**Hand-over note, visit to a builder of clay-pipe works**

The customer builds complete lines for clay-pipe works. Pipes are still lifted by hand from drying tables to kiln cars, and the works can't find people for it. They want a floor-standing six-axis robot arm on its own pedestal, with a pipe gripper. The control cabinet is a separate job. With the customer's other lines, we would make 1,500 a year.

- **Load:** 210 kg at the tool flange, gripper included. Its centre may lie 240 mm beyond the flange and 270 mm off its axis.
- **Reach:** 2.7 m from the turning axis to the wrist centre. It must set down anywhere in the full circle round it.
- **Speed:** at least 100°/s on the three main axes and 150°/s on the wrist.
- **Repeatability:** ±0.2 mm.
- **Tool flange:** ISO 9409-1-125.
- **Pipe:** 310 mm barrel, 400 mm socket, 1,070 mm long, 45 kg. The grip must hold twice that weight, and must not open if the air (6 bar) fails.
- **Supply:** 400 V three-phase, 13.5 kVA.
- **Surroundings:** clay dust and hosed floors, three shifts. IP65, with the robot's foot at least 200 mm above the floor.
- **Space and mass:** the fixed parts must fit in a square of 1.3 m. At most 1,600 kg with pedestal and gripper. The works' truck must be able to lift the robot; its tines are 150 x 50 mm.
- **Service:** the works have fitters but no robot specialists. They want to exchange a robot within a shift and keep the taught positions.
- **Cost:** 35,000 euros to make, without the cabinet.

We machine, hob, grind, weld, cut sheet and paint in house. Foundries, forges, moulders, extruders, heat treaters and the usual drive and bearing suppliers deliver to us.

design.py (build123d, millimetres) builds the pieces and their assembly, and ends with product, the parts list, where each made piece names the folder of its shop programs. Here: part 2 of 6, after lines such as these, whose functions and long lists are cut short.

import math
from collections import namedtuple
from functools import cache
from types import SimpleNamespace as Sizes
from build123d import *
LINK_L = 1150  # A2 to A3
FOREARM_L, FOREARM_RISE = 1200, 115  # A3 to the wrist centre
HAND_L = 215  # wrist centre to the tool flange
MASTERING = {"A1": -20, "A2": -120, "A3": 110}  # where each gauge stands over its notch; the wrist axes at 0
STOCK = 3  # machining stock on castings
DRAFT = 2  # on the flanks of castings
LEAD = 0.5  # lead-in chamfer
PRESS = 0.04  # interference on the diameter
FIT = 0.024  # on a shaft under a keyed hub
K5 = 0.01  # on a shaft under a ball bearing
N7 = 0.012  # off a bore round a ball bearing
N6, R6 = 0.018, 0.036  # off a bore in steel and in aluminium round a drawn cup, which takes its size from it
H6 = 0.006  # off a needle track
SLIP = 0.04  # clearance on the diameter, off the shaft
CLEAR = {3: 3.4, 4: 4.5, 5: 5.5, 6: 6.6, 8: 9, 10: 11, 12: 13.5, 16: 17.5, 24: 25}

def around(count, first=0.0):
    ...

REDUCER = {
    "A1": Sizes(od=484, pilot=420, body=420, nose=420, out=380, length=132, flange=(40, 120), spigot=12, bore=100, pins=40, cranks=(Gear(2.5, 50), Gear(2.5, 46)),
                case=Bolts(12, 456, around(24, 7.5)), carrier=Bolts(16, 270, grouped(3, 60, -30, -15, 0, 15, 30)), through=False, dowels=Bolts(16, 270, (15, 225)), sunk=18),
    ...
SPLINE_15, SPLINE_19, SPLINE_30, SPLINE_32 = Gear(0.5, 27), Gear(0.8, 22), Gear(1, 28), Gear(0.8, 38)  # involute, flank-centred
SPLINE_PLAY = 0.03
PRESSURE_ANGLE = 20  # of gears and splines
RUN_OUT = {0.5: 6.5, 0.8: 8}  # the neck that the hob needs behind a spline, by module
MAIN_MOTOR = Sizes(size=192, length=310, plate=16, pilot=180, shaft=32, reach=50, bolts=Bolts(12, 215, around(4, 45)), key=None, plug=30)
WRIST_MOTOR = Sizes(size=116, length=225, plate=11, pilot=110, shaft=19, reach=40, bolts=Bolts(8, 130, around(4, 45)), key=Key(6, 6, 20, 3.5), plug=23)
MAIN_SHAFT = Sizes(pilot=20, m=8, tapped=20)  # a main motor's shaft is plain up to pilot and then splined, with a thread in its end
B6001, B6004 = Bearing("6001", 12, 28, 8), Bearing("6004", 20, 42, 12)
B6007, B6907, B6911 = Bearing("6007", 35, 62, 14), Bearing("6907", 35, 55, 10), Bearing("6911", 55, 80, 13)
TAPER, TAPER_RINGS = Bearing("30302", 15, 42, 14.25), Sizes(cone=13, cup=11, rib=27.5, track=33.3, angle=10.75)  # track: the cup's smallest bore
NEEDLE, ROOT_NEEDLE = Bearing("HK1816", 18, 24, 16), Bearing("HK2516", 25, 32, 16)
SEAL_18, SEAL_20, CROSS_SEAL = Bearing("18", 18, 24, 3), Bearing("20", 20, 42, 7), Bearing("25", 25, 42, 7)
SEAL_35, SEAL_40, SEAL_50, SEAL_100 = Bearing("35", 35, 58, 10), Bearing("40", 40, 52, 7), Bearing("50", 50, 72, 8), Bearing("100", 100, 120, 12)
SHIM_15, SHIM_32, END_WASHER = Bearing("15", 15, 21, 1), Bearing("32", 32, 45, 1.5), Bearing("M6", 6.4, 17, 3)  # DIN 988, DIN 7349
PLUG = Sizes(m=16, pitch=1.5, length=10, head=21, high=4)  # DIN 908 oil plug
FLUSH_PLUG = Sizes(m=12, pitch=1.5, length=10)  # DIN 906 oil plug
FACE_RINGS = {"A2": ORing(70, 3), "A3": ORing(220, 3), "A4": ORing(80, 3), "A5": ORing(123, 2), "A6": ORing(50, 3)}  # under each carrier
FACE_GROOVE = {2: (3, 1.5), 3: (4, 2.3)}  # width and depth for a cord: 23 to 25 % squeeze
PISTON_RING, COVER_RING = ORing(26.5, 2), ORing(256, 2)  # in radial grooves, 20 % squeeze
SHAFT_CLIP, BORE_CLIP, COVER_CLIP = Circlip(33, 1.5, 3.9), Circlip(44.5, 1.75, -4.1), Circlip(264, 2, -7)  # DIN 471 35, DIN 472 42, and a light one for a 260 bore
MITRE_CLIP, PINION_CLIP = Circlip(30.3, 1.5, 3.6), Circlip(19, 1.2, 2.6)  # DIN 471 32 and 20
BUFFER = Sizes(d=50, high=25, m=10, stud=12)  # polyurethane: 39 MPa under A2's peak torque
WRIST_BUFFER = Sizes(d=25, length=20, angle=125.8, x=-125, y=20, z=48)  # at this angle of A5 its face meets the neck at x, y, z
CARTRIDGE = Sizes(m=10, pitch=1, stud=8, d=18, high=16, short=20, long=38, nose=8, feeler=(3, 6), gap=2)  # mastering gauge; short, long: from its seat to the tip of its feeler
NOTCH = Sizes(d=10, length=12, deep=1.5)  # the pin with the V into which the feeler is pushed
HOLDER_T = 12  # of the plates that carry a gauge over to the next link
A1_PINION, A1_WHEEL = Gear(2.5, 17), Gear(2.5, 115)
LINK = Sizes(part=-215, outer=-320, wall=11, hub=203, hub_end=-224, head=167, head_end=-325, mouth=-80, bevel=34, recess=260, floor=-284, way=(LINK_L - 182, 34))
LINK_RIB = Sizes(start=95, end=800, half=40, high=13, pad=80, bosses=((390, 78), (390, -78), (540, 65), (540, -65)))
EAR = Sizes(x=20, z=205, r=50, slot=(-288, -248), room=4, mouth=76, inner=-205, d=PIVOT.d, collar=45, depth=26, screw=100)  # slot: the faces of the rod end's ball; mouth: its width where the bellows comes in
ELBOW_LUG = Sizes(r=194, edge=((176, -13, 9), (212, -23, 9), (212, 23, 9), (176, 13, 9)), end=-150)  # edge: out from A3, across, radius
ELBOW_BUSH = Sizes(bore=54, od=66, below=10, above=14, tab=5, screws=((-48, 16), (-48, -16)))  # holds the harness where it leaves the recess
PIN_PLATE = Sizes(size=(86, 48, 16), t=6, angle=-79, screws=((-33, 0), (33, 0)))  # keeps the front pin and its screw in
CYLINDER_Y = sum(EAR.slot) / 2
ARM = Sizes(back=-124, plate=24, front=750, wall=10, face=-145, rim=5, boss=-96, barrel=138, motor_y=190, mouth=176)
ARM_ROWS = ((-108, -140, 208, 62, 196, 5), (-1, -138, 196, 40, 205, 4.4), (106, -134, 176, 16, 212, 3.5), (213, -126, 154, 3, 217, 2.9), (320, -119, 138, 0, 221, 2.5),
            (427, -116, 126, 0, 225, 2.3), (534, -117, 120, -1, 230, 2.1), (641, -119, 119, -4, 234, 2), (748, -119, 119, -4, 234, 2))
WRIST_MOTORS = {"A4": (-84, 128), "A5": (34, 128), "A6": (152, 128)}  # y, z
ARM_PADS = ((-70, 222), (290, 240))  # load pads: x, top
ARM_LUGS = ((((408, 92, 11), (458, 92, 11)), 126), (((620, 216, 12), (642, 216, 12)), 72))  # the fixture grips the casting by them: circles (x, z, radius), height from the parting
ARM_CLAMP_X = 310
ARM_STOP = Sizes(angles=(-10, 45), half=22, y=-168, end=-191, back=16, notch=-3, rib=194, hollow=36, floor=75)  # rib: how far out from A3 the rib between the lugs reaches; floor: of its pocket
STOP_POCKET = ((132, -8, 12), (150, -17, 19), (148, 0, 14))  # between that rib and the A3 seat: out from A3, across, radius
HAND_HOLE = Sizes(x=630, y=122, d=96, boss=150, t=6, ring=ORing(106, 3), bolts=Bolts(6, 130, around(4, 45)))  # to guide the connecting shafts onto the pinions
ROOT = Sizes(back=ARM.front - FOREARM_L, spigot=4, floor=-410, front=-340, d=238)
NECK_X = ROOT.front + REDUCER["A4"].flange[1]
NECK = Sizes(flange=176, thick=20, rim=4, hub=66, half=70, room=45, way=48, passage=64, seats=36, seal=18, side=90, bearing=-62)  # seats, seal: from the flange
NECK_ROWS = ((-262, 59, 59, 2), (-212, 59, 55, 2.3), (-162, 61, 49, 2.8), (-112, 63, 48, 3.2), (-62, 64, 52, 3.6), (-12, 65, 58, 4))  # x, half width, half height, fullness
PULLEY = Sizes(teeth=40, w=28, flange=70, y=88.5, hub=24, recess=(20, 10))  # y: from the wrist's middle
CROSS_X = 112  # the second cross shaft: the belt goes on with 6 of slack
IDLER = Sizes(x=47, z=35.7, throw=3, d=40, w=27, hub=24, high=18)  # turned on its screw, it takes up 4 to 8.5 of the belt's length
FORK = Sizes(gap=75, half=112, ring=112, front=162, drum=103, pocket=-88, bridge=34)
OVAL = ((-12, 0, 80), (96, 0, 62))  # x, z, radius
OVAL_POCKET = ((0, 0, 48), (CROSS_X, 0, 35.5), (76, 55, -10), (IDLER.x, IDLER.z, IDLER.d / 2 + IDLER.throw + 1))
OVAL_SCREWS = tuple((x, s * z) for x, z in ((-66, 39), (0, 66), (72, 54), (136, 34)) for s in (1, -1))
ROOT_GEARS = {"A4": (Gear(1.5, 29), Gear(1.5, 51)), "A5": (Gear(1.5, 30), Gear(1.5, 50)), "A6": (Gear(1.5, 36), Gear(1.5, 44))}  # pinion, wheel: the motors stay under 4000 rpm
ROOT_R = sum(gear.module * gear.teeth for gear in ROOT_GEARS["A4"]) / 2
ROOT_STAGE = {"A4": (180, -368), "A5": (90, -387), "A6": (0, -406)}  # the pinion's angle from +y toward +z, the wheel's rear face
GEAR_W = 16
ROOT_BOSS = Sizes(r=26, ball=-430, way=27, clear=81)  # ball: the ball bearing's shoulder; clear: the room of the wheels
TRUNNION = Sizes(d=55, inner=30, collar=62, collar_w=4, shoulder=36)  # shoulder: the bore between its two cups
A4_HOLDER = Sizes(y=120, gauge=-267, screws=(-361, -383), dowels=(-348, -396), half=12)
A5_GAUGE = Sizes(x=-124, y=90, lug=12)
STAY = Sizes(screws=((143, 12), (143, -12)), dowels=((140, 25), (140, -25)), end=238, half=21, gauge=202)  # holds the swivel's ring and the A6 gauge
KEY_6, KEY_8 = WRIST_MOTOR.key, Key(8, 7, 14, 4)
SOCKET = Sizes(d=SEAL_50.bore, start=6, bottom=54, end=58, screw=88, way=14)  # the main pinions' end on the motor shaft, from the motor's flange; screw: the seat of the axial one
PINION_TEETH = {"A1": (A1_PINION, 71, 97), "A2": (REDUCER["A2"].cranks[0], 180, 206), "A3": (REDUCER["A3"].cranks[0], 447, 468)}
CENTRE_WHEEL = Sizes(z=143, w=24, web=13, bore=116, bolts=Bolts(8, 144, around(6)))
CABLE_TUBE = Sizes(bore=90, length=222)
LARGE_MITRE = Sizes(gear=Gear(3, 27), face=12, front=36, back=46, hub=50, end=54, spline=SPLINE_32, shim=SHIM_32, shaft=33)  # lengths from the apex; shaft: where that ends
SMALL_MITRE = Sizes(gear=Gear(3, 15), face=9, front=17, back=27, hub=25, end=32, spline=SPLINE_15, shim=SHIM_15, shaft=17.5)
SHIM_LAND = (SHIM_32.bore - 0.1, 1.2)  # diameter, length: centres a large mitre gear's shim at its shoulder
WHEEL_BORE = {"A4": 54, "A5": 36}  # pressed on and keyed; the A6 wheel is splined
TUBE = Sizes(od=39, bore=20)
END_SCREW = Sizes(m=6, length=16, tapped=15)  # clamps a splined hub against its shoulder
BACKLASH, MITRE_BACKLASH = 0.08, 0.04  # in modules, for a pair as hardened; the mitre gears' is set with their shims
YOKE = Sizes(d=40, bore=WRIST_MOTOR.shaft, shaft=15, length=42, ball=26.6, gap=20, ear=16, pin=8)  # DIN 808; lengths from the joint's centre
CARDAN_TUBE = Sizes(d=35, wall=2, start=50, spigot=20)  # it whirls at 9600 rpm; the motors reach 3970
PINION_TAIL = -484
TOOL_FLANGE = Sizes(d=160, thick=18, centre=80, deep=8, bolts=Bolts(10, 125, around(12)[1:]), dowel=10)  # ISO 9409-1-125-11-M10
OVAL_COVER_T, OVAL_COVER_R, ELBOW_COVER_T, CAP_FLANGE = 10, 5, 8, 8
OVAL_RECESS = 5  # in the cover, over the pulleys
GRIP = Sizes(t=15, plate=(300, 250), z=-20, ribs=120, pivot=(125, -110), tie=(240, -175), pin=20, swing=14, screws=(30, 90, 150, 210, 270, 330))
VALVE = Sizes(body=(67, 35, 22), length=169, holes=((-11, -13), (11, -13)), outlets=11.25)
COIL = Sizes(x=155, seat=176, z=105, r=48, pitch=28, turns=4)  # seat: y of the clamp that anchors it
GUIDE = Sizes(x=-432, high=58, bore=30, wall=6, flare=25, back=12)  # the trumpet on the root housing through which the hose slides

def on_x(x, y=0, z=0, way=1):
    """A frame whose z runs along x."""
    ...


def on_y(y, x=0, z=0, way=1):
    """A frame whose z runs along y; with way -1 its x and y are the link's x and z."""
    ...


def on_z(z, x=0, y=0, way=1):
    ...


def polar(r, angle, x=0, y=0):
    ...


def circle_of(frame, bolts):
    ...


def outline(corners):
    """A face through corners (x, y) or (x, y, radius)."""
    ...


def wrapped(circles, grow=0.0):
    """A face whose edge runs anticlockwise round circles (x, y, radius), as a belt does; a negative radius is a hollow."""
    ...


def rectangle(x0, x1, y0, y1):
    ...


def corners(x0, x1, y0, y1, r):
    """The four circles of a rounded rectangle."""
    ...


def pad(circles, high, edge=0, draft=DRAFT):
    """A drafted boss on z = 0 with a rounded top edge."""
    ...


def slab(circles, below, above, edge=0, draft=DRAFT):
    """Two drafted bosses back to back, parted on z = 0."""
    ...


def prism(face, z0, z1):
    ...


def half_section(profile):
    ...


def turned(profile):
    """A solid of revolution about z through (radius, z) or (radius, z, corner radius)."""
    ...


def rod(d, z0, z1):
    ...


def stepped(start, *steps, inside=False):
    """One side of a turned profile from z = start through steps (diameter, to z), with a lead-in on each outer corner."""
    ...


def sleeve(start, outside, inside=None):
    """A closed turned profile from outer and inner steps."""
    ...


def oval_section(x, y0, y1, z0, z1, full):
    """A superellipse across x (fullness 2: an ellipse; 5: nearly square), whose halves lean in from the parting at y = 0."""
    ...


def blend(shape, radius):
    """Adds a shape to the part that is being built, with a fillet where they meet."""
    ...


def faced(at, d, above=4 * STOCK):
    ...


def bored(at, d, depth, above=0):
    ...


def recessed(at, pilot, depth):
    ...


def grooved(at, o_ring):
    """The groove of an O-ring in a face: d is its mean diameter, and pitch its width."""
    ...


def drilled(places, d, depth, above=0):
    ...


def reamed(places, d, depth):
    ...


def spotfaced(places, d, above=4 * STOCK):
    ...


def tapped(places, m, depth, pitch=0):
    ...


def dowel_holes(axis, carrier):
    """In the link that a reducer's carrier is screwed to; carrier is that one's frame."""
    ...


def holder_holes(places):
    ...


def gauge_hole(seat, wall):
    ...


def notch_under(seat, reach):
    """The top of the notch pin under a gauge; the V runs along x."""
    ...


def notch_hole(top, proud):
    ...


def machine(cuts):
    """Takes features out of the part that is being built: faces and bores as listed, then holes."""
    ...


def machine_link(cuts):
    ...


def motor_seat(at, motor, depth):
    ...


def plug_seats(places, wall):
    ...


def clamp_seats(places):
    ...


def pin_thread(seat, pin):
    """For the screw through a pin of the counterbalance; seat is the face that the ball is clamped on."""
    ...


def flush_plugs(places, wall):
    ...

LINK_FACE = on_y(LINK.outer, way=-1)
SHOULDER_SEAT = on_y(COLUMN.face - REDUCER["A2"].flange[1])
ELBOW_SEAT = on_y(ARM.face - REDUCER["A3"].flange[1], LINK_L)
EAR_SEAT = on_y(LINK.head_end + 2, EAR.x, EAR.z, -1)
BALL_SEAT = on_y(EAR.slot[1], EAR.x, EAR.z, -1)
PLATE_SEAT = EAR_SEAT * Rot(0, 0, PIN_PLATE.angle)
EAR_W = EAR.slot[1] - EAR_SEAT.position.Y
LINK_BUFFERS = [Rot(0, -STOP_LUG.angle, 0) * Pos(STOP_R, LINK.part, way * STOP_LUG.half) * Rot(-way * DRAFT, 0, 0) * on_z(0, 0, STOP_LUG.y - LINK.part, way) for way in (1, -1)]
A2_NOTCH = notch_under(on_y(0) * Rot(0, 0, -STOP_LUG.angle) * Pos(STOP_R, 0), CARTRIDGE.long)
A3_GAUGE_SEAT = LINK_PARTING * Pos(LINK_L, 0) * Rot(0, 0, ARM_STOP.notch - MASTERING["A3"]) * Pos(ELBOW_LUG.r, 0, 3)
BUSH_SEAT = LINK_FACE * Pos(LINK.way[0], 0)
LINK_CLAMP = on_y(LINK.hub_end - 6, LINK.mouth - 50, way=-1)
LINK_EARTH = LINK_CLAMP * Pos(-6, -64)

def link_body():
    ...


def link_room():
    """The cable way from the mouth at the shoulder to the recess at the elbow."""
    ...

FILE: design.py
@cache
def link_slot():
    """The gap between the ears, in which the rod end swings, with a boss for its ball."""
    gap = prism(wrapped(((-90, EAR.z - 25, 50), (96, EAR.z - 23, 28), (110, EAR.z + 60, 20), (-90, EAR.z + 60, 20))), -EAR.slot[1] - EAR.room, EAR.room - EAR.slot[0])
    gap += prism(wrapped(((-86, EAR.z - 25, 50), (-86, EAR.z + 60, 50))), -CYLINDER_Y - EAR.mouth / 2, EAR.mouth / 2 - CYLINDER_Y)
    return on_y(0, way=-1) * gap - BALL_SEAT * turned([(0, -2 * EAR.room), (EAR.collar / 2 + 5, -2 * EAR.room), (EAR.collar / 2 - 2, 2), (0, 2)])


@cache
def link_pockets():
    """The rooms of the two reducers, and the recess at the elbow."""
    k, (x, r), a2, a3 = LINK, LINK.way, REDUCER["A2"], REDUCER["A3"]
    deep, low, throat = a2.length - a2.flange[1] + 8, 0.82 * a3.length - a3.flange[1] + 5, k.recess / 2 - STOCK
    return (SHOULDER_SEAT * turned([(0, 20), (a2.pilot / 2 - STOCK + 1, 20), (a2.pilot / 2 - STOCK - 1.5, -deep, 5), (0, -deep)]),
            ELBOW_SEAT * turned([(0, 20), (a3.pilot / 2 - STOCK + 1, 20), (a3.pilot / 2 - STOCK - 1, -low, 3), (throat, -low), (throat, -160), (0, -160)]),
            on_y(k.floor - 15, way=-1) * pad(((x, 0, r), (LINK_L - 30, 0, 92)), 50, draft=-8))


@cache
def link_casting():
    with BuildPart() as casting:
        add(link_body())
        add([link_room(), link_slot(), *link_pockets()], mode=Mode.SUBTRACT)
    return casting.part


LINK_CUTS = [
    *(cut for seat, r, d in ((SHOULDER_SEAT, REDUCER["A2"], 2 * LINK.hub), (ELBOW_SEAT, REDUCER["A3"], 2 * LINK.head + 2))
      for cut in (*faced(seat, d, 50), *recessed(seat, r.pilot, r.spigot + 2), *tapped(circle_of(seat, r.case), r.case.m, 20))),
    *bored(on_y(LINK.head_end, LINK_L, way=-1), LINK.recess, LINK.floor - LINK.head_end), *faced(LINK_EARTH, 40), *tapped([LINK_EARTH], 8, 14),
    *faced(EAR_SEAT, 2 * EAR.r), *bored(EAR_SEAT, EAR.collar, EAR_W), *bored(BALL_SEAT, EAR.d, EAR.depth, 1), *tapped([PLATE_SEAT * Pos(*at) for at in PIN_PLATE.screws], 6, 13),
]
LINK_BOSSES = [LINK_FACE * Pos(x, z, 12) for x, z in LINK_RIB.bosses] + [LINK_FACE * Pos(LINK_RIB.end, way * (LINK_RIB.pad - 24), LINK_RIB.high + 4) for way in (1, -1)]
LINK_TOOLING = [*drilled([EAR_SEAT * Pos(0, 0, 2)], 25, EAR_W + EAR.depth - 6), *tapped(LINK_BOSSES, 8, 32),
                *drilled([at * on_z(-depth, way=-1) for at, depth in zip(LINK_BOSSES, (195, 195, 170, 170, 140, 140))], 6.8, 30)]  # in line with the threads for hose clamps: they hold the casting on the mill
LINK_GATE = on_x(LINK_L + LINK.head - 1, LINK.part)  # where the gate is milled off
LINK_PLUGS = [on_y(y, x, way=-1) * Rot(0, 0, a) * on_x(r) for x, y, r, angles in ((0, -188, LINK.hub - 1, (180, 270)), (LINK_L, -272, LINK.head - 3, (75, 285))) for a in angles]  # fill and drain A2 and A3
CLIP_SEAT = on_y(LINK.floor - ELBOW_COVER_T, LINK_L, way=-1)
LINK_JIG = [*tapped(LINK_BUFFERS, BUFFER.m, BUFFER.stud + 3), *pin_thread(BALL_SEAT, EAR), *notch_hole(A2_NOTCH, 5), *gauge_hole(A3_GAUGE_SEAT, 15),
            *tapped([LINK_CLAMP], 8, 12), *tapped([BUSH_SEAT * Pos(*at) for at in ELBOW_BUSH.screws], 6, LINK.wall + 3),
            *tapped([LINK_FACE * Pos(LINK_RIB.start, way * (LINK_RIB.pad - 24), LINK_RIB.high + 4) for way in (1, -1)], 8, 16),
            *flush_plugs(LINK_PLUGS, 42)]


def make_link_arm():
    with BuildPart() as link:
        add(link_casting())
        add(LINK_GATE * rod(LINK.head, 0, STOCK), mode=Mode.SUBTRACT)
        add(CLIP_SEAT * rod(COVER_CLIP.groove, 0, COVER_CLIP.t + 0.1), mode=Mode.SUBTRACT)
        machine_link(LINK_CUTS + LINK_TOOLING + LINK_JIG)
    return link.part


# ================================================================ forearm
A3_SEAT = on_y(ARM.face, way=-1)
A3_MOTOR_SEAT = on_y(ARM.motor_y)
WRIST_SEAT = on_x(ARM.front, 0, FOREARM_RISE)
WRIST_MOTOR_SEATS = {axis: on_x(ARM.back, y, z, -1) for axis, (y, z) in WRIST_MOTORS.items()}
ARM_BUFFERS = [Rot(0, -a, 0) * Pos(ELBOW_LUG.r, 0, 0) * Rot(way * DRAFT, 0, 0) * on_z(0, 0, ARM_STOP.y, way) for a, way in zip(ARM_STOP.angles, (-1, 1))]
PAD_SEATS = [on_z(top - STOCK, x) * Rot(0, 0, -90) for x, top in ARM_PADS]
VALVE_SCREWS = [PAD_SEATS[0] * Pos(*at) for at in VALVE.holes]
ARM_CLAMP = on_z(-12, ARM_CLAMP_X, way=-1)
COIL_SEAT = on_y(COIL.seat, COIL.x, COIL.z)
BETWEEN_STOPS = on_y(0, way=-1) * Rot(0, 0, sum(ARM_STOP.angles) / 2)
A3_NOTCH = Rot(0, -MASTERING["A3"], 0) * Pos(-LINK_L, 0) * notch_under(A3_GAUGE_SEAT, CARTRIDGE.short)
HAND_SEAT = on_y(HAND_HOLE.y, HAND_HOLE.x, FOREARM_RISE)
PAD_HOLES = (-32, 32)


def stop_outline():
    """The two lugs that stop A3, and the rib through which each leans on the other: 62 kN on a buffer leave them under the yield point."""
    s, spread = ARM_STOP, (ARM_STOP.angles[1] - ARM_STOP.angles[0]) / 2
    lug = [(*tuple(Vector(r, -s.half).rotate(Axis.Z, spread))[:2], s.half) for r in (ELBOW_LUG.r + 14, ARM.barrel - 12)]
    return [(s.rib + s.hollow, 0, -s.hollow), *lug, *((x, -y, r) for x, y, r in lug[::-1])]


@cache
def arm_body():
    a, side = ARM, ARM.face - ARM.rim - STOCK
    (y0, z), (y1, _), edge = WRIST_MOTORS["A4"], WRIST_MOTORS["A6"], WRIST_MOTOR.size / 2
    with BuildPart() as body:
        add(Solid.make_loft([oval_section(*row) for row in ARM_ROWS]))
        blend(on_y(0) * Rot(0, 0, 90) * turned([(0, side), (a.barrel - 5, side), (a.barrel, 0), (a.barrel - 12, a.motor_y + STOCK), (0, a.motor_y + STOCK)]), 4)
        add(WRIST_SEAT * turned([(0, -36), (ROOT.d / 2 - 3, -36), (ROOT.d / 2 + 1.5, -24), (ROOT.d / 2 + 1.5, STOCK), (0, STOCK)]))
        add(on_y(0, way=-1) * slab(corners(a.back - STOCK - 4, a.back + a.plate + 8, z - edge - 12, z + edge + 14, 10), y1 + edge + 4, edge + 4 - y0, 3, 1.2))
        add(BETWEEN_STOPS * (slab(stop_outline(), ARM_STOP.back, -ARM_STOP.end, 4) - Pos(0, 0, ARM_STOP.floor) * pad(STOP_POCKET, -ARM_STOP.end, draft=-DRAFT)))
        lowest, *_, highest = body.edges(Select.NEW).sort_by(Axis.Z)
        fillet([lowest, highest], 5)  # it runs on round both lugs
        add(on_y(side, way=-1) * turned([(0, 0), (REDUCER["A3"].od / 2, 0), (REDUCER["A3"].od / 2 + 2, 50), (0, 50)]), mode=Mode.SUBTRACT)
        add([on_y(0, way=-1) * pad(circles, high, 3, 1.2) for circles, high in ARM_LUGS])
        add(HAND_SEAT * turned([(0, -50), (HAND_HOLE.boss / 2 + 2, -50), (HAND_HOLE.boss / 2, STOCK), (0, STOCK)]))
        add(COIL_SEAT * turned([(0, -18), (26, -18), (15, 2, 2), (0, 2)]))
        for x, top in ARM_PADS:
            blend(on_y(0, way=-1) * slab(corners(x - 20, x + 20, top - 45, top, 8), 50, 50, 4), 6)
        blend(on_y(0, way=-1) * slab(corners(ARM_CLAMP_X - 20, ARM_CLAMP_X + 20, -14, 20, 5), 20, 20, 3), 4)
    return body.part


@cache
def arm_room():
    """The hollow for the connecting shafts and the A3 pinion, with its six openings."""
    a, w = ARM, ARM.wall
    with BuildPart() as room:
        add(Solid.make_loft([oval_section(x, y0 + w, y1 - w, z0 + w, z1 - w, full) for x, y0, y1, z0, z1, full in ARM_ROWS]))
        add(on_x(a.back + a.plate) * rod(800, -100, 0), mode=Mode.SUBTRACT)
        add(WRIST_SEAT * turned([(a.mouth / 2 - 20, -22), (150, -70), (150, 20), (0, 20), (0, -22)]), mode=Mode.SUBTRACT)
        add(on_y(a.boss, way=-1) * prism(wrapped(corners(-118, 118, -118, 109, 90)), 0, 60), mode=Mode.SUBTRACT)
        add(on_y(a.motor_y) * prism(wrapped(corners(-96, 96, -96, 96, 20)), -32, 20), mode=Mode.SUBTRACT)
        add(on_y(0) * Rot(0, 0, 90) * turned([(0, a.boss - 20), (60, a.boss - 20, 8), (78, a.boss + 2, 8), (a.barrel - w - 4, a.boss + 2, 10), (a.barrel - w, 0), (a.barrel - w - 10, a.motor_y - 34, 10),
                                              (78, a.motor_y - 34), (78, a.motor_y + 60), (0, a.motor_y + 60)]))
        add(WRIST_SEAT * rod(a.mouth - 2 * STOCK, -100, 90))
        for seat in WRIST_MOTOR_SEATS.values():
            add(seat * rod(64, -a.plate - 10, 60))
        add(HAND_SEAT * rod(HAND_HOLE.d, -50, 50))
    return room.part


@cache
def arm_casting():
    return arm_body() - arm_room()


ARM_FLAT = (on_x(ARM.back, way=-1), rectangle(-175, 245, -225, -WRIST_MOTORS["A4"][1] + WRIST_MOTOR.size / 2 + 5))
ARM_THROUGH = [at for seat in WRIST_MOTOR_SEATS.values() for at in circle_of(seat, WRIST_MOTOR.bolts) if abs(at.position.Y) < ARM.mouth / 4]
ARM_CUTS = [
    *faced(A3_SEAT * Pos(0, 0, ARM.rim + STOCK + 1), REDUCER["A3"].od + 10, 50), *faced(A3_SEAT * Pos(0, 0, ARM.rim), REDUCER["A3"].od + 6), *recessed(A3_SEAT * Pos(0, 0, ARM.rim), REDUCER["A3"].out, ARM.rim),
    *grooved(A3_SEAT, FACE_RINGS["A3"]), *bored(A3_SEAT, B6007.od - N7, B6007.w), *bored(A3_SEAT * Pos(0, 0, -B6007.w), SEAL_40.od, SEAL_40.w + 2), *bored(A3_SEAT * Pos(0, 0, -B6007.w), SEAL_40.bore + 4, 30, 1),
    *tapped(circle_of(A3_SEAT, REDUCER["A3"].carrier), 16, 33), *dowel_holes("A3", A3_SEAT),
    *faced(A3_MOTOR_SEAT, 264, 30), *motor_seat(A3_MOTOR_SEAT, MAIN_MOTOR, 23),
    *faced(WRIST_SEAT, ROOT.d + 8), *recessed(WRIST_SEAT, ARM.mouth, ROOT.spigot + 2), *tapped([at for k, at in enumerate(circle_of(WRIST_SEAT, REDUCER["A4"].case)) if k % 4], 10, 28),
    *(cut for seat in WRIST_MOTOR_SEATS.values() for cut in motor_seat(seat, WRIST_MOTOR, 17)), *drilled(ARM_THROUGH, 6.8, ARM.plate + 12),
    *(cut for seat in PAD_SEATS for cut in (*faced(seat, 112), *tapped([seat * Pos(x, 0) for x in PAD_HOLES], 8, 12))),
    *tapped(VALVE_SCREWS, 4, 10), *clamp_seats([ARM_CLAMP, COIL_SEAT]),
    *faced(HAND_SEAT, HAND_HOLE.boss + 4), *grooved(HAND_SEAT, HAND_HOLE.ring), *tapped(circle_of(HAND_SEAT, HAND_HOLE.bolts), HAND_HOLE.bolts.m, 13),
]
ARM_JIG = tapped(ARM_BUFFERS, BUFFER.m, BUFFER.stud + 3) + notch_hole(A3_NOTCH, 5)


def make_forearm():
    with BuildPart() as arm:
        add(arm_casting())
        add(ARM_FLAT[0] * prism(ARM_FLAT[1], 0, 60), mode=Mode.SUBTRACT)
        machine_link(ARM_CUTS + ARM_JIG)
    return arm.part


# ================================================================ wrist housings
ROOT_AXES = {axis: polar(ROOT_R, angle) for axis, (angle, _) in ROOT_STAGE.items()}  # y, z of each pinion
ROOT_TOPS = {axis: x + ROOT.floor - ROOT_STAGE["A6"][1] for axis, (_, x) in ROOT_STAGE.items()}  # the face behind each pinion: two bosses and the floor
ROOT_CLIP = ROOT_BOSS.ball - B6004.w
ROOT_GROOVES = [on_x(ROOT_CLIP, y, z, -1) for y, z in ROOT_AXES.values()]
ROOT_PLUGS = [on_z(way * (ROOT.d / 2 - 2), ROOT.front - 35, way=way) for way in (1, -1)]  # fill and drain
ROOT_PAD = on_y(A4_HOLDER.y)
ROOT_FLAT = (ROOT_PAD, rectangle(ROOT.back - 5, ROOT.front + 5, -30, 30))
ROOT_DOWELS = [ROOT_PAD * Pos(x, 0) for x in A4_HOLDER.dowels]
A4_GAUGE_SEAT = ROOT_PAD * Pos(A4_HOLDER.gauge, 0, HOLDER_T)
A4_NOTCH = notch_under(A4_GAUGE_SEAT, CARTRIDGE.long)
HOSE_GUIDE = ROOT_PAD * Pos(GUIDE.x, 0)


@cache
def root_body():
    r, back, front = ROOT.d / 2, ROOT.back - ROOT.spigot - STOCK, ROOT.front + STOCK
    with BuildPart() as body:
        add(on_x(0) * turned([(0, back), (r - 1.5, back), (r + 1, front), (0, front)]))
        add(on_x(front, way=-1) * pad(corners(r - 15, A4_HOLDER.y + STOCK + 1, -A4_HOLDER.half - 5, A4_HOLDER.half + 5, 4), front - GUIDE.x + 13, draft=1.2))
    return body.part


def root_room():
    """The chamber of the three spur stages, with a boss on its wall for each of the two long pinions."""
    cup, floor = REDUCER["A4"].pilot / 2 - STOCK, ROOT.floor + STOCK
    with BuildPart() as room:
        add(on_x(0) * turned([(0, floor), (cup - 2, floor, 3), (cup, ROOT.front + STOCK), (0, ROOT.front + STOCK)]))
        for axis in ("A4", "A5"):
            boss = pad(((ROOT_R, 0, ROOT_BOSS.r), (cup, 0, ROOT_BOSS.r + 4)), ROOT_TOPS[axis] - ROOT.floor + 1, 3)
            add(on_x(floor - 2) * Rot(0, 0, ROOT_STAGE[axis][0]) * boss, mode=Mode.SUBTRACT)
    return room.part


@cache
def root_casting():
    return root_body() - root_room()


def pinion_seats(axis):
    """The room for its teeth and the needle bearing's seat from the front; the seat of ball bearing and seal from the back."""
    top, back, (module, teeth) = ROOT_TOPS[axis], ROOT.back - ROOT.spigot, ROOT_GEARS[axis][0]
    face, deep = on_x(top, *ROOT_AXES[axis]), ROOT_NEEDLE.w + LEAD
    return [*faced(face, module * (teeth + 2) + 4, ROOT.front - REDUCER["A4"].spigot - top), *bored(face, ROOT_NEEDLE.od - R6, deep),
            *bored(on_x(back, *ROOT_AXES[axis], -1), B6004.od - N7, ROOT_BOSS.ball - back), *bored(on_x(ROOT_BOSS.ball, *ROOT_AXES[axis], -1), B6004.od - 5, 1, 1),
            *spotfaced([on_x(top - deep + 1, *ROOT_AXES[axis], -1)], ROOT_BOSS.way, top - deep + 2 - ROOT_BOSS.ball)]


ROOT_TURNING = [*faced(on_x(ROOT.front), ROOT.d + 20), *faced(on_x(ROOT.back - ROOT.spigot, way=-1), ROOT.d + 6), *recessed(on_x(ROOT.front), REDUCER["A4"].pilot, REDUCER["A4"].spigot + 1)]
ROOT_CUTS = [
    *faced(on_x(ROOT.floor), ROOT_BOSS.clear, 45), *bored(on_x(ROOT.floor), B6001.od - N7, B6001.w), *bored(on_x(ROOT.floor - B6001.w), B6001.od - 5, 2, 1),
    *(cut for axis in ROOT_STAGE for cut in pinion_seats(axis)), *tapped(circle_of(on_x(ROOT.front), REDUCER["A4"].case)[::4], 10, 24),
    *drilled([at for k, at in enumerate(circle_of(on_x(ROOT.front), REDUCER["A4"].case)) if k % 4], CLEAR[10], ROOT.front - ROOT.back + 2),
    *plug_seats(ROOT_PLUGS, 34), *tapped([ROOT_PAD * Pos(x, 0) for x in A4_HOLDER.screws], 6, 16), *holder_holes(ROOT_DOWELS), *tapped([HOSE_GUIDE], 8, 13),
]


def round_spigot(d, high):
    """The metal that is cut away round a chamfered spigot on z = 0."""
    return turned([(d / 2, 0), (d, 0), (d, high), (d / 2 - LEAD, high), (d / 2, high - LEAD)])


def make_root_housing():
    with BuildPart() as housing:
        add(root_casting())
        add(on_x(ROOT.back, way=-1) * round_spigot(ARM.mouth - SLIP, ROOT.spigot), mode=Mode.SUBTRACT)
        add(ROOT_FLAT[0] * prism(ROOT_FLAT[1], 0, 2 * STOCK), mode=Mode.SUBTRACT)
        add([at * rod(*clip_groove(BORE_CLIP, 0)) for at in ROOT_GROOVES], mode=Mode.SUBTRACT)
        machine(ROOT_TURNING + ROOT_CUTS)
    return housing.part


NECK_SEAT = on_x(NECK_X, way=-1)
NECK_BACK = (on_x(NECK_X + NECK.thick), 124, 8)  # the screws' seat: frame, inner diameter, height of the cut
NECK_SCREWS = circle_of(NECK_BACK[0], REDUCER["A4"].carrier)
A5_SEAT = on_y(NECK.half)
A5_GAUGE_SEAT = on_y(A5_GAUGE.y, A5_GAUGE.x)
A5_NOTCH = notch_under(A5_GAUGE_SEAT, CARTRIDGE.short)
NOSE_PLUG = on_x(NECK.hub - 1)  # drains the A5 chamber, and lets a driver reach the screw of the A6 shaft


@cache
def neck_body():
    n, side = NECK, NECK.half + STOCK
    with BuildPart() as body:
        add(Rot(90, 0, 0) * Solid.make_loft([oval_section(x, -high, high, -wide, wide, full) for x, wide, high, full in NECK_ROWS]))
        add(on_x(NECK_X) * turned([(0, -n.rim - STOCK), (n.flange / 2, -n.rim - STOCK), (n.flange / 2, n.thick - 1, 3), (0, n.thick + 17)]))
        blend(on_y(0) * turned([(0, -side), (n.hub, -side), (n.hub, side), (0, side)]), 10)
    return body.part


@cache
def neck_room():
    """The way for the two shafts, and the chamber of the mitre gears."""
    n, seats = NECK, SEAL_35.od / 2 - STOCK
    with BuildPart() as room:
        add(on_x(0) * turned([(0, NECK_X - 50), (seats, NECK_X - 50), (seats, NECK_X + n.seats - 6), (n.passage / 2, NECK_X + n.seats), (n.passage / 2, n.bearing - 22), (n.way / 2, n.bearing - 14),
                              (n.way / 2, -57), (34, -57), (n.room, -46), (n.room, 18, 8), (0, 18)]))
        add(on_y(0) * turned([(0, -n.half - 40), (n.way / 2, -n.half - 40), (n.way / 2, -32), (n.side / 2 - STOCK, -32, 6), (n.side / 2 - STOCK, n.half + 40), (0, n.half + 40)]))
    return room.part


@cache
def neck_casting():
    return neck_body() - neck_room()


NECK_CUTS = [
    *faced(A5_SEAT, 2 * NECK.hub + 6), *bored(A5_SEAT, NECK.side, NECK.half), *grooved(A5_SEAT, FACE_RINGS["A5"]), *tapped(circle_of(A5_SEAT, REDUCER["A5"].carrier), 8, 16), *dowel_holes("A5", A5_SEAT),
    *faced(on_y(-NECK.half, way=-1), 2 * NECK.hub + 6), *bored(on_y(-NECK.half, way=-1), TRUNNION.d, NECK.half - 30),
    *faced(NECK_SEAT * Pos(0, 0, NECK.rim), NECK.flange + 4), *recessed(NECK_SEAT * Pos(0, 0, NECK.rim), REDUCER["A4"].out, NECK.rim), *grooved(NECK_SEAT, FACE_RINGS["A4"]),
    *bored(NECK_SEAT, B6007.od, B6007.w), *bored(NECK_SEAT * Pos(0, 0, -B6007.w), SEAL_35.od, NECK.seats - B6007.w), *bored(on_x(NECK.bearing - 20, way=-1), B6907.od - N7, 20, 1),
    *drilled(circle_of(NECK_SEAT, REDUCER["A4"].carrier), CLEAR[10], NECK.thick + 4), *dowel_holes("A4", NECK_SEAT),
]
NECK_JIG = [*notch_hole(A4_NOTCH, 4), *notch_hole(A5_NOTCH, 5), *tapped([NOSE_PLUG * Pos(0, 0, 1)], FLUSH_PLUG.m, FLUSH_PLUG.length + 4, FLUSH_PLUG.pitch), *drilled([NOSE_PLUG], FLUSH_PLUG.m - FLUSH_PLUG.pitch, 26)]


def make_neck():
    with BuildPart() as neck:
        add(neck_casting())
        add(NECK_BACK[0] * (rod(2 * NECK.flange, 0, NECK_BACK[2]) - rod(NECK_BACK[1], 0, NECK_BACK[2])), mode=Mode.SUBTRACT)
        machine_link(NECK_CUTS + NECK_JIG)
    return neck.part


RING_SEAT, OVAL_SEAT, A6_SEAT = on_y(FORK.half), on_y(-FORK.half, way=-1), on_x(FORK.front)
OVAL_PLACES = [OVAL_SEAT * Pos(x, z) for x, z in OVAL_SCREWS]
FORK_PLUG, FORK_CLAMP = RING_SEAT * Pos(116, 0), RING_SEAT * Pos(116, 38)
FORK_DOWELS = [RING_SEAT * Pos(*at) for at in STAY.dowels]
A6_GAUGE_SEAT = RING_SEAT * Pos(STAY.gauge, 0, HOLDER_T)
FORK_BUFFERS = [Rot(0, way * WRIST_BUFFER.angle, 0) * on_z(way * WRIST_BUFFER.z, WRIST_BUFFER.x, side * WRIST_BUFFER.y, -way) for way in (1, -1) for side in (1, -1)]


@cache
def fork_body():
    f, side, slope = FORK, FORK.half + STOCK, math.tan(math.radians(1.2))
    with BuildPart() as body:
        for way, circles in ((1, ((0, 0, f.ring), (100, 0, 58))), (-1, OVAL)):
            lean = slope * 120
            wedge = outline([(way * y, z) for y, z in ((f.gap - 1, 0), (f.gap - 1 + lean, 120), (side, 120), (side + lean, 0), (side, -120), (f.gap - 1 + lean, -120))])
            add((on_y(0, way=-1) * prism(wrapped(circles), -130, 130)) & (on_x(0) * prism(wedge, -130, 170)))
        add(on_y(0, way=-1) * prism(wrapped(((CROSS_X, 0, f.bridge), (134, -34, 12), (134, 34, 12))), -f.gap - 8, f.gap + 8))
        add(on_x(0) * turned([(0, CROSS_X), (50, CROSS_X), (f.drum, f.front - 22, 10), (f.drum, f.front + STOCK), (0, f.front + STOCK)]))
        add(slab(corners(A5_GAUGE.x - A5_GAUGE.lug, 10 - f.ring, f.gap, A5_GAUGE.y + STOCK, 3), A5_GAUGE.lug, A5_GAUGE.lug, 2))
    return body.part


@cache
def fork_rooms():
    """The chamber of the A6 mitre gears, and the opening of the large ear."""
    r, floor = REDUCER["A6"].pilot / 2 - STOCK, FORK.front - REDUCER["A6"].spigot + STOCK
    chamber = on_x(0) * turned([(0, CROSS_X), (26, CROSS_X), (27, floor), (r, floor), (r, FORK.front + 40), (0, FORK.front + 40)]) + on_y(0, CROSS_X) * rod(TRUNNION.d - 2 * STOCK, -FORK.half - 40, FORK.gap + 8)
    return chamber, on_y(0) * rod(REDUCER["A5"].pilot - 2 * STOCK, FORK.gap - 20, FORK.half + 40)


@cache
def fork_casting():
    return fork_body() - list(fork_rooms())


POCKET_FLOOR = on_y(FORK.pocket, way=-1)
IDLER_SEAT = POCKET_FLOOR * Pos(IDLER.x, IDLER.z)
FORK_FLATS = [(RING_SEAT, rectangle(-140, 190, -140, 140)), (OVAL_SEAT, rectangle(-120, 190, -110, 110))]
FORK_CUTS = [
    *recessed(RING_SEAT, REDUCER["A5"].pilot, FORK.half - NECK.half), *tapped(circle_of(RING_SEAT, REDUCER["A5"].case), 8, 17),
    *tapped([RING_SEAT * Pos(*at) for at in STAY.screws], 8, 16), *holder_holes(FORK_DOWELS), *tapped([FORK_CLAMP], 8, 12),
    *tapped([FORK_PLUG], PLUG.m, PLUG.length + 3, PLUG.pitch), *drilled([FORK_PLUG], 10, 32),
    *spotfaced([A5_GAUGE_SEAT], CARTRIDGE.d + 2, 2 * STOCK), *gauge_hole(A5_GAUGE_SEAT, A5_GAUGE.y - FORK.gap),
    *bored(POCKET_FLOOR, B6911.od - N7, 17), *tapped([IDLER_SEAT], 8, 17),
    *bored(POCKET_FLOOR * Pos(CROSS_X, 0), TRUNNION.collar + 1, -FORK.pocket - NECK.half, 1), *bored(on_y(-NECK.half, CROSS_X, way=-1), TRUNNION.d, NECK.half - SMALL_MITRE.front + 4),
    *tapped(OVAL_PLACES, 5, 12),
    *faced(A6_SEAT, 2 * FORK.drum + 4), *recessed(A6_SEAT, REDUCER["A6"].pilot, REDUCER["A6"].spigot + 0.5), *tapped(circle_of(A6_SEAT, REDUCER["A6"].case), 8, 14),
]
FORK_JIG = drilled(FORK_BUFFERS, WRIST_BUFFER.d, WRIST_BUFFER.length)


def make_fork():
    with BuildPart() as fork:
        add(fork_casting())
        for frame, flat in FORK_FLATS:
            add(frame * prism(flat, 0, 4 * STOCK), mode=Mode.SUBTRACT)
        add(POCKET_FLOOR * prism(wrapped(OVAL_POCKET), 0, 40), mode=Mode.SUBTRACT)
        machine(FORK_CUTS + FORK_JIG)
    return fork.part


def make_oval_cover():
    with BuildPart() as cover:
        extrude(wrapped(OVAL, -1), OVAL_COVER_T)
        fillet(cover.edges().group_by(Axis.Z)[-1], OVAL_COVER_R)
        extrude(wrapped(OVAL_POCKET), OVAL_RECESS, mode=Mode.SUBTRACT)
        with Locations(*OVAL_SCREWS):
            Hole(CLEAR[5] / 2)
    return cover.part


# ================================================================ gears and shafts: each along z
def tip(gear):
    return gear.module * (gear.teeth + 2)


def flank(module, teeth, backlash=BACKLASH):
    """Points (radius, half the tooth's angle) up an involute flank, from root to tip."""
    pitch, pressure = module * teeth / 2, math.radians(PRESSURE_ANGLE)
    base, root = pitch * math.cos(pressure), pitch - 1.25 * module

    def half(r):
        angle = math.acos(min(base / r, 1))
        return math.degrees((math.pi - backlash) / 2 / teeth + math.tan(pressure) - pressure - math.tan(angle) + angle)

    return [(r, half(r)) for r in (root, max(base, root + 0.2 * module), pitch, pitch + module)]


def toothed(gear):
    """The outline of a spur gear, with a tooth on +x."""
    side, edges = flank(*gear), []
    for a in around(gear.teeth):
        up, down = ([polar(r, a + way * half) for r, half in side] for way in (-1, 1))
        edges += [Edge.make_line(*up[:2]), Edge.make_three_point_arc(*up[1:]), Edge.make_line(up[3], down[3]), Edge.make_three_point_arc(*down[:0:-1]),
                  Edge.make_line(down[1], down[0]), Edge.make_line(down[0], polar(side[0][0], a + 360 / gear.teeth - side[0][1]))]
    return Face(Wire(edges))


def cut_round(face, d, z0, z1):
    """Takes away what stands outside a face, up to the diameter d."""
    add(prism(Face(Wire.make_circle(d / 2), [face.outer_wire()]), z0, z1), mode=Mode.SUBTRACT)


def cut_teeth(gear, z0, z1):
    cut_round(toothed(gear), tip(gear) + 4, z0, z1)


def minor(spline):
    """The bore of a splined hub."""
    return spline.module * (spline.teeth - 2) + 0.1


def run_out(spline):
    """The diameter of the neck behind a spline."""
    return round(spline.module * (spline.teeth - 2.5) - 0.21, 1)


def spline_outline(spline):
    """The outline of a splined shaft, with a tooth on +x."""
    root, _, *rest = flank(*spline, 2 * SPLINE_PLAY / spline.module)
    side, edges = [root, *rest], []
    for a in around(spline.teeth):
        up, down = ([polar(r, a + way * half) for r, half in side] for way in (-1, 1))
        edges += [Edge.make_three_point_arc(*up), Edge.make_line(up[2], down[2]), Edge.make_three_point_arc(*down[::-1]), Edge.make_line(down[0], polar(root[0], a + 360 / spline.teeth - root[1]))]
    return Face(Wire(edges))


def spline_hole(spline):
    """The corners of the broach for its hub, whose straight flanks touch the shaft's on the pitch circle."""
    m, pitch, half = spline.module, spline.module * spline.teeth / 2, 90 / spline.teeth
    side = [Vector(pitch + up, -up * math.tan(math.radians(PRESSURE_ANGLE))).rotate(Axis.Z, half) for up in (-1.1 * m, 1.1 * m)]
    return [tuple(Vector(p.X, way * p.Y).rotate(Axis.Z, a))[:2] for a in around(spline.teeth) for way in (-1, 1) for p in side[::-way]]


def cut_spline(spline, z0, z1):
    cut_round(spline_outline(spline), tip(spline) + 1, z0, z1)


def cut_spline_hole(spline, z0, z1):
    add(prism(outline(spline_hole(spline)), z0, z1), mode=Mode.SUBTRACT)


def spline_steps(spline, end, shoulder):
    """The turned steps of a splined shaft's end at z = end, with its neck up to the shoulder."""
    neck = RUN_OUT[spline.module]
    return [(tip(spline), shoulder - neck), (run_out(spline), shoulder)] if end < shoulder else [(run_out(spline), shoulder + neck), (tip(spline), end)]


def spline_seat(spline, end, shoulder):
    return spline, *sorted((end, shoulder + math.copysign(RUN_OUT[spline.module], end - shoulder)))


def end_thread(z, way):
    return tapped([on_z(z, way=way)], END_SCREW.m, END_SCREW.tapped)


def key_place(key, shaft_d, middle):
    return Plane((shaft_d / 2 - key.sunk, 0, middle), x_dir=(0, 0, 1), z_dir=(1, 0, 0)).location


def make_key(key):
    with BuildPart() as part:
        with BuildSketch():
            SlotOverall(key.length, key.w)
        extrude(amount=key.h)
    return part.part


def keyway_top(key, bore):
    return bore / 2 + key.h - key.sunk + 0.3


def cut_keyway(key, bore, z0, z1):
    add(prism(rectangle(0, keyway_top(key, bore), -key.w / 2, key.w / 2), z0, z1), mode=Mode.SUBTRACT)


def turned_part(profile, keyseats=(), grooves=(), undercuts=(), cuts=(), splines=()):
    """A revolved profile with keyseats (key, diameter, middle), grooves outside and undercuts inside (diameter, from, to), drilled features and splines (size, from, to)."""
    with BuildPart() as part:
        revolve(half_section(profile), Axis.Z)
        for key, d, middle in keyseats:
            add(key_place(key, d, middle) * make_key(key), mode=Mode.SUBTRACT)
        for spline in splines:
            cut_spline(*spline)
        for d, z0, z1 in grooves:
            add(rod(2 * d, z0, z1) - rod(d, z0, z1), mode=Mode.SUBTRACT)
        for undercut in undercuts:
            add(rod(*undercut), mode=Mode.SUBTRACT)
        machine(cuts)
    return part.part


SOCKET_RELIEF = (tip(SPLINE_30) + 1, SOCKET.bottom - 3, SOCKET.bottom)  # the chips of the spline fall into it

def main_pinion_profile(axis):
    """Those of A1 and A2 are screwed onto the motor's shaft. That of A3 stays in its own bearing, and the motor's shaft floats in it."""
    gear, z0, z1 = PINION_TEETH[axis]
    seat = ARM.motor_y - ARM.face
    shank = {"A1": [(SOCKET.d, SOCKET.end)], "A2": [(SOCKET.d, z0 - 70), (40, z0 - 24)],
             "A3": [(SOCKET.d, seat - 35), (SEAL_40.bore, seat - B6007.w), (B6007.bore + K5, seat + 2), (30, z0 - 16)]}[axis]
    return sleeve(SOCKET.start + (axis == "A3"), [*shank, (math.floor(tip(gear) - 4.5 * gear.module), z0), (tip(gear), z1)], [(MAIN_MOTOR.shaft, MAIN_SHAFT.pilot + 2), (minor(SPLINE_30), SOCKET.bottom), (0, z1)])


def screw_way(axis):
    """The hole and the counterbore of a main pinion's axial screw: diameter, from, to."""
    return [(CLEAR[MAIN_SHAFT.m], SOCKET.bottom, SOCKET.screw), (SOCKET.way, SOCKET.screw, PINION_TEETH[axis][2])] * (axis != "A3")


def make_main_pinion(axis):
    with BuildPart() as pinion:
        revolve(half_section(main_pinion_profile(axis)), Axis.Z)
        add([rod(*hole) for hole in (SOCKET_RELIEF, *screw_way(axis))], mode=Mode.SUBTRACT)
        cut_teeth(*PINION_TEETH[axis])
        cut_spline_hole(SPLINE_30, MAIN_SHAFT.pilot, SOCKET.bottom - 1)
    return pinion.part


CENTRE_WHEEL_PROFILE = sleeve(0, [(tip(A1_WHEEL), CENTRE_WHEEL.w)], [(CENTRE_WHEEL.bore, CENTRE_WHEEL.web), (tip(A1_WHEEL) - 42.5, CENTRE_WHEEL.w)])
CENTRE_WHEEL_CUTS = drilled(circle_of(on_z(CENTRE_WHEEL.web), CENTRE_WHEEL.bolts), CLEAR[8], CENTRE_WHEEL.web + 1)


def make_centre_wheel():
    with BuildPart() as wheel:
        revolve(half_section(CENTRE_WHEEL_PROFILE), Axis.Z)
        cut_teeth(A1_WHEEL, 0, CENTRE_WHEEL.w)
        machine(CENTRE_WHEEL_CUTS)
    return wheel.part


def wheel_profile(axis):
    """The A6 wheel has a boss, against which the bearing behind it is pressed."""
    outside = [(tip(ROOT_GEARS[axis][1]), GEAR_W)]
    if axis in WHEEL_BORE:
        return sleeve(0, outside, [(WHEEL_BORE[axis], GEAR_W)])
    return sleeve(ROOT.floor - ROOT_STAGE[axis][1], [(NEEDLE.bore, 0), *outside], [(minor(SPLINE_15), GEAR_W)])


def make_wheel(axis):
    with BuildPart() as wheel:
        revolve(half_section(wheel_profile(axis)), Axis.Z)
        cut_teeth(ROOT_GEARS[axis][1], 0, GEAR_W)
        if axis in WHEEL_BORE:
            cut_keyway(KEY_8, WHEEL_BORE[axis], 0, GEAR_W)
        else:
            cut_spline_hole(SPLINE_15, -GEAR_W, GEAR_W)
    return wheel.part


PINION_END = (SPLINE_19, PINION_TAIL, PINION_TAIL + 28)
PINION_GROOVE = (PINION_CLIP.groove, ROOT_CLIP - PINION_CLIP.t - 0.1, ROOT_CLIP)


def root_pinion_teeth(axis):
    return ROOT_GEARS[axis][0], ROOT_STAGE[axis][1] - 1, ROOT_STAGE[axis][1] + GEAR_W + 1


def root_pinion_profile(axis):
    """Its splined tail has a long taper, which finds the joint's hub."""
    gear, z0, z1 = root_pinion_teeth(axis)
    profile = sleeve(PINION_TAIL, [*spline_steps(*PINION_END), (B6004.bore + K5, ROOT_BOSS.ball), (ROOT_NEEDLE.bore - H6, z0), (tip(gear), z1)])
    return [(tip(SPLINE_19) / 2 - 3, PINION_TAIL), (tip(SPLINE_19) / 2, PINION_TAIL + 3), *profile[2:]]


def make_root_pinion(axis):
    with BuildPart() as pinion:
        add(turned_part(root_pinion_profile(axis), grooves=[PINION_GROOVE], splines=[spline_seat(*PINION_END)]))
        cut_teeth(*root_pinion_teeth(axis))
    return pinion.part


def mitre_point(gear, up, across=0.0, inward=0.0):
    """A point on the back cone of a mitre gear whose apex is the origin: up from the pitch cone on +x, across in y, moved inward along its ray."""
    pitch, s = gear.module * gear.teeth / 2, math.sqrt(0.5)
    return Vector(pitch + up * s, across, pitch - up * s) * (1 - inward * s / pitch)


def mitre_flank(gear):
    """Points (up, across) on one side of the tooth space on +x, after the equivalent spur gear."""
    teeth = gear.teeth * math.sqrt(2)
    return [polar(r, 180 / teeth - half, -gear.module * teeth / 2) for r, half in flank(gear.module, teeth, MITRE_BACKLASH)]


def mitre_profile(mitre):
    m, r = mitre.gear.module, minor(mitre.spline) / 2
    toe, heel = (mitre_point(mitre.gear, 0.9 * m, inward=inward) for inward in (mitre.face, 0))
    land = 0.5  # the heel's corner is turned off, to hold the blank by
    return [(toe.X - mitre.front + toe.Z, mitre.front), (toe.X - land, toe.Z + land), (toe.X + land * toe.X / toe.Z, toe.Z + land), (heel.X - land, heel.Z - land * heel.Z / heel.X), (heel.X - land, heel.Z + land),
            (heel.X - mitre.back + heel.Z, mitre.back), (mitre.hub / 2, mitre.back), (mitre.hub / 2, mitre.end), *stepped(mitre.front, (2 * r, mitre.end), inside=True)[::-1]]


def make_mitre_gear(mitre):
    side = mitre_flank(mitre.gear)
    side.append((side[-1][0] + 1, side[-1][1] + 0.8))
    sections = []
    for inward in (-2, mitre.face + 3):
        a, b = ([mitre_point(mitre.gear, up, way * across, inward) for up, across in side] for way in (1, -1))
        sections.append(Wire([Edge.make_line(b[0], a[0]), Edge.make_line(*a[:2]), Edge.make_three_point_arc(*a[1:4]), *Wire.make_polygon([a[3], a[4], b[4], b[3]], close=False).edges(),
                              Edge.make_three_point_arc(*b[3:0:-1]), Edge.make_line(b[1], b[0])]))
    space = Solid.make_loft(sections, ruled=True)
    with BuildPart() as gear:
        revolve(half_section(mitre_profile(mitre)), Axis.Z)
        add([Rot(0, 0, a) * space for a in around(mitre.gear.teeth, 180 / mitre.gear.teeth)], mode=Mode.SUBTRACT)
        cut_spline_hole(mitre.spline, 0, mitre.end)
    return gear.part


def mitre_end(mitre, way=1, apex=0):
    """The spline of a mitre gear's shaft, its end and the end of its neck; the apex lies at z = apex."""
    return mitre.spline, apex + way * mitre.shaft, apex + way * (mitre.end + mitre.shim.w - SHIM_LAND[1] * (mitre is LARGE_MITRE))


def wheel_seat(axis):
    return KEY_8, WHEEL_BORE[axis], ROOT_STAGE[axis][1] + GEAR_W / 2


def thread_relief(m, z, way):
    """The groove at which a 2 mm thread ends before its shoulder."""
    return m - 3, *sorted((z, z + way * 4))


def clip_groove(clip, z):
    return clip.groove, z, z + clip.t + 0.1


TRUNNION_END = NECK.half + TRUNNION.collar_w + B6911.w
CROSS_BEARINGS = (SMALL_MITRE.end + SHIM_15.w, TRUNNION_END - CROSS_SEAL.w - 1)  # the backs of the two cones, which point at each other
PULLEY_HUB = (TRUNNION_END + 1, PULLEY.y + PULLEY.w - PULLEY.recess[1])  # from the shaft's collar to the washer
TUBE_ENDS, TUBE_SPLINE = (ROOT_STAGE["A5"][1], -LARGE_MITRE.shaft), mitre_end(LARGE_MITRE, -1)
TUBE_CUPS = (TUBE_ENDS[0] + GEAR_W + 6, TUBE_ENDS[1] - NEEDLE.w - 1)  # the rear needle bearing lies clear of the wheel's press fit
TUBE_SEAL = TUBE_CUPS[0] + NEEDLE.w + 1  # it parts the root housing's oil from the neck's
CAP_R = REDUCER["A5"].pilot / 2
FLANGE_FACE = on_z(TOOL_FLANGE.thick)
FLANGE_SCREWS = circle_of(on_z(TOOL_FLANGE.thick - 11), REDUCER["A6"].carrier)
DOWEL_AT = Pos(TOOL_FLANGE.bolts.circle / 2, 0)
A6_FACE = HAND_L - TOOL_FLANGE.thick
A6_NOTCH = on_x(A6_FACE).inverse() * notch_under(A6_GAUGE_SEAT, CARTRIDGE.long)
GRIP_BOLTS = TOOL_FLANGE.bolts._replace(angles=GRIP.screws)
GRIP_PIN_HALF = GRIP.ribs + GRIP.t / 2 + 3

SHAFT_STUB = dict(profile=sleeve(YOKE.shaft, [(YOKE.bore + FIT, YOKE.length), (CARDAN_TUBE.d, CARDAN_TUBE.start), (CARDAN_TUBE.d - 2 * CARDAN_TUBE.wall - 0.2, CARDAN_TUBE.start + CARDAN_TUBE.spigot)]),
                  keyseats=[(KEY_6, YOKE.bore, YOKE.shaft + 13)])
A5_TUBE = dict(profile=sleeve(TUBE_ENDS[0], [(WHEEL_BORE["A5"] + FIT, TUBE_ENDS[0] + GEAR_W), (TUBE.od, NECK_X), (B6007.bore + K5, NECK_X + B6007.w + 1), (B6907.bore, TUBE_SPLINE[2] - SHIM_LAND[1]),
                                            (SHIM_LAND[0], TUBE_SPLINE[2]), *spline_steps(*TUBE_SPLINE)],
                              [(NEEDLE.od + 0.6, TUBE_CUPS[0] - 1), (NEEDLE.od - N6, TUBE_SEAL + SEAL_18.w), (TUBE.bore, TUBE_CUPS[1]), (NEEDLE.od - N6, TUBE_ENDS[1])]),
               keyseats=[wheel_seat("A5")], splines=[spline_seat(*TUBE_SPLINE)], grooves=[clip_groove(SHAFT_CLIP, NECK_X + B6007.w), clip_groove(MITRE_CLIP, -LARGE_MITRE.front)])
A6_ENDS = ((SPLINE_15, ROOT.floor + LEAD, ROOT_STAGE["A6"][1] + GEAR_W), mitre_end(SMALL_MITRE, -1))
A6_SHAFT = dict(profile=sleeve(ROOT.floor - B6001.w, [(B6001.bore + K5, A6_ENDS[0][1]), *spline_steps(*A6_ENDS[0]), (NEEDLE.bore - H6, A6_ENDS[1][2]), *spline_steps(*A6_ENDS[1])]),
                splines=[spline_seat(*end) for end in A6_ENDS], cuts=end_thread(A6_ENDS[1][1], 1))
CROSS_ENDS = ((SPLINE_15, SMALL_MITRE.shaft, CROSS_BEARINGS[0] + 0.2), (SPLINE_15, PULLEY_HUB[1] - LEAD, PULLEY_HUB[0]))  # one screw clamps gear, cones and spacer against the collar, the other the pulley
CROSS_SHAFT = dict(profile=sleeve(SMALL_MITRE.shaft, [*spline_steps(*CROSS_ENDS[0]), (TAPER.bore + K5, CROSS_BEARINGS[1]), (CROSS_SEAL.bore, PULLEY_HUB[0]), *spline_steps(*CROSS_ENDS[1])]),
                   splines=[spline_seat(*end) for end in CROSS_ENDS], cuts=[*end_thread(CROSS_ENDS[0][1], -1), *end_thread(CROSS_ENDS[1][1], 1)])
CUP_SEATS = (CROSS_BEARINGS[0] + TAPER.w, CROSS_BEARINGS[1] - TAPER.w)
TRUNNION_SLEEVE = dict(profile=sleeve(TRUNNION.inner, [(TRUNNION.d + FIT, NECK.half), (TRUNNION.collar, NECK.half + TRUNNION.collar_w), (B6911.bore + K5, TRUNNION_END)],
                                      [(TAPER.od - N7, CUP_SEATS[0]), (TRUNNION.shoulder, CUP_SEATS[1]), (TAPER.od - N7, TRUNNION_END)]))
SPACER_L = CROSS_BEARINGS[1] - CROSS_BEARINGS[0] - 2 * TAPER_RINGS.cone  # ground to leave 0.05 of end play on the bench, which the trunnion's press fit takes up
BEARING_SPACER = dict(profile=sleeve(0, [(TAPER.bore + 7, SPACER_L)], [(TAPER.bore + 0.1, SPACER_L)]))
CABLE_TUBE_SLEEVE = dict(profile=sleeve(0, [(SEAL_100.bore + PRESS, 34), (SEAL_100.bore, CABLE_TUBE.length)], [(CABLE_TUBE.bore, CABLE_TUBE.length)]))
ELBOW_COVER = dict(profile=sleeve(0, [(LINK.recess - 4 * SLIP, ELBOW_COVER_T)]), grooves=[(LINK.recess - 1.6 * COVER_RING.cord, 2, 5)])
A5_CAP = dict(profile=[*stepped(0, (REDUCER["A5"].od, CAP_FLANGE)), (CAP_R + 3, CAP_FLANGE), (CAP_R + 2, 26, 5), (CAP_R - 16, 27), (CAP_R - 20, 33, 4), (0, 33), (0, 21), (CAP_R - 12, 21), (CAP_R - 12, 7), (CAP_R, 7), (CAP_R, LEAD), (CAP_R + LEAD, 0)],
              cuts=[*drilled(circle_of(on_z(CAP_FLANGE), REDUCER["A5"].case), CLEAR[8], CAP_FLANGE + 1), *tapped([on_z(33)], PLUG.m, 16, PLUG.pitch)])
FLANGE_WEB = (FACE_GROOVE[FACE_RINGS["A6"].cord][1], TOOL_FLANGE.thick - TOOL_FLANGE.deep)  # from the O-ring's recess to the centre bore
TOOL_FLANGE_DISC = dict(profile=[*stepped(-3, (TOOL_FLANGE.d - SLIP, TOOL_FLANGE.thick)), *stepped(FLANGE_WEB[0], (0, FLANGE_WEB[1]), (TOOL_FLANGE.centre, TOOL_FLANGE.thick), inside=True)[::-1],
                                 *stepped(-3, (REDUCER["A6"].out, 0), (FACE_RINGS["A6"].bore + 2 * FACE_RINGS["A6"].cord, FLANGE_WEB[0]), (0, FLANGE_WEB[1]), inside=True)[-3::-1]],
                        cuts=[*spotfaced(FLANGE_SCREWS, 17.5, 11), *drilled(FLANGE_SCREWS, CLEAR[10], 8), *tapped(circle_of(FLANGE_FACE, TOOL_FLANGE.bolts), 10, 24), *reamed([FLANGE_FACE * DOWEL_AT], TOOL_FLANGE.dowel, 10),
                              *dowel_holes("A6", on_z(0, way=-1)), *notch_hole(A6_NOTCH, 4)])
NOTCH_PROFILE = sleeve(-NOTCH.length, [(NOTCH.d + FIT, 0)])


def make_notch_pin():
    with BuildPart() as pin:
        revolve(half_section(NOTCH_PROFILE), Axis.Z)
        with BuildSketch(Plane.YZ):
            RegularPolygon(NOTCH.deep, 4)
        extrude(amount=NOTCH.d, both=True, mode=Mode.SUBTRACT)
    return pin.part
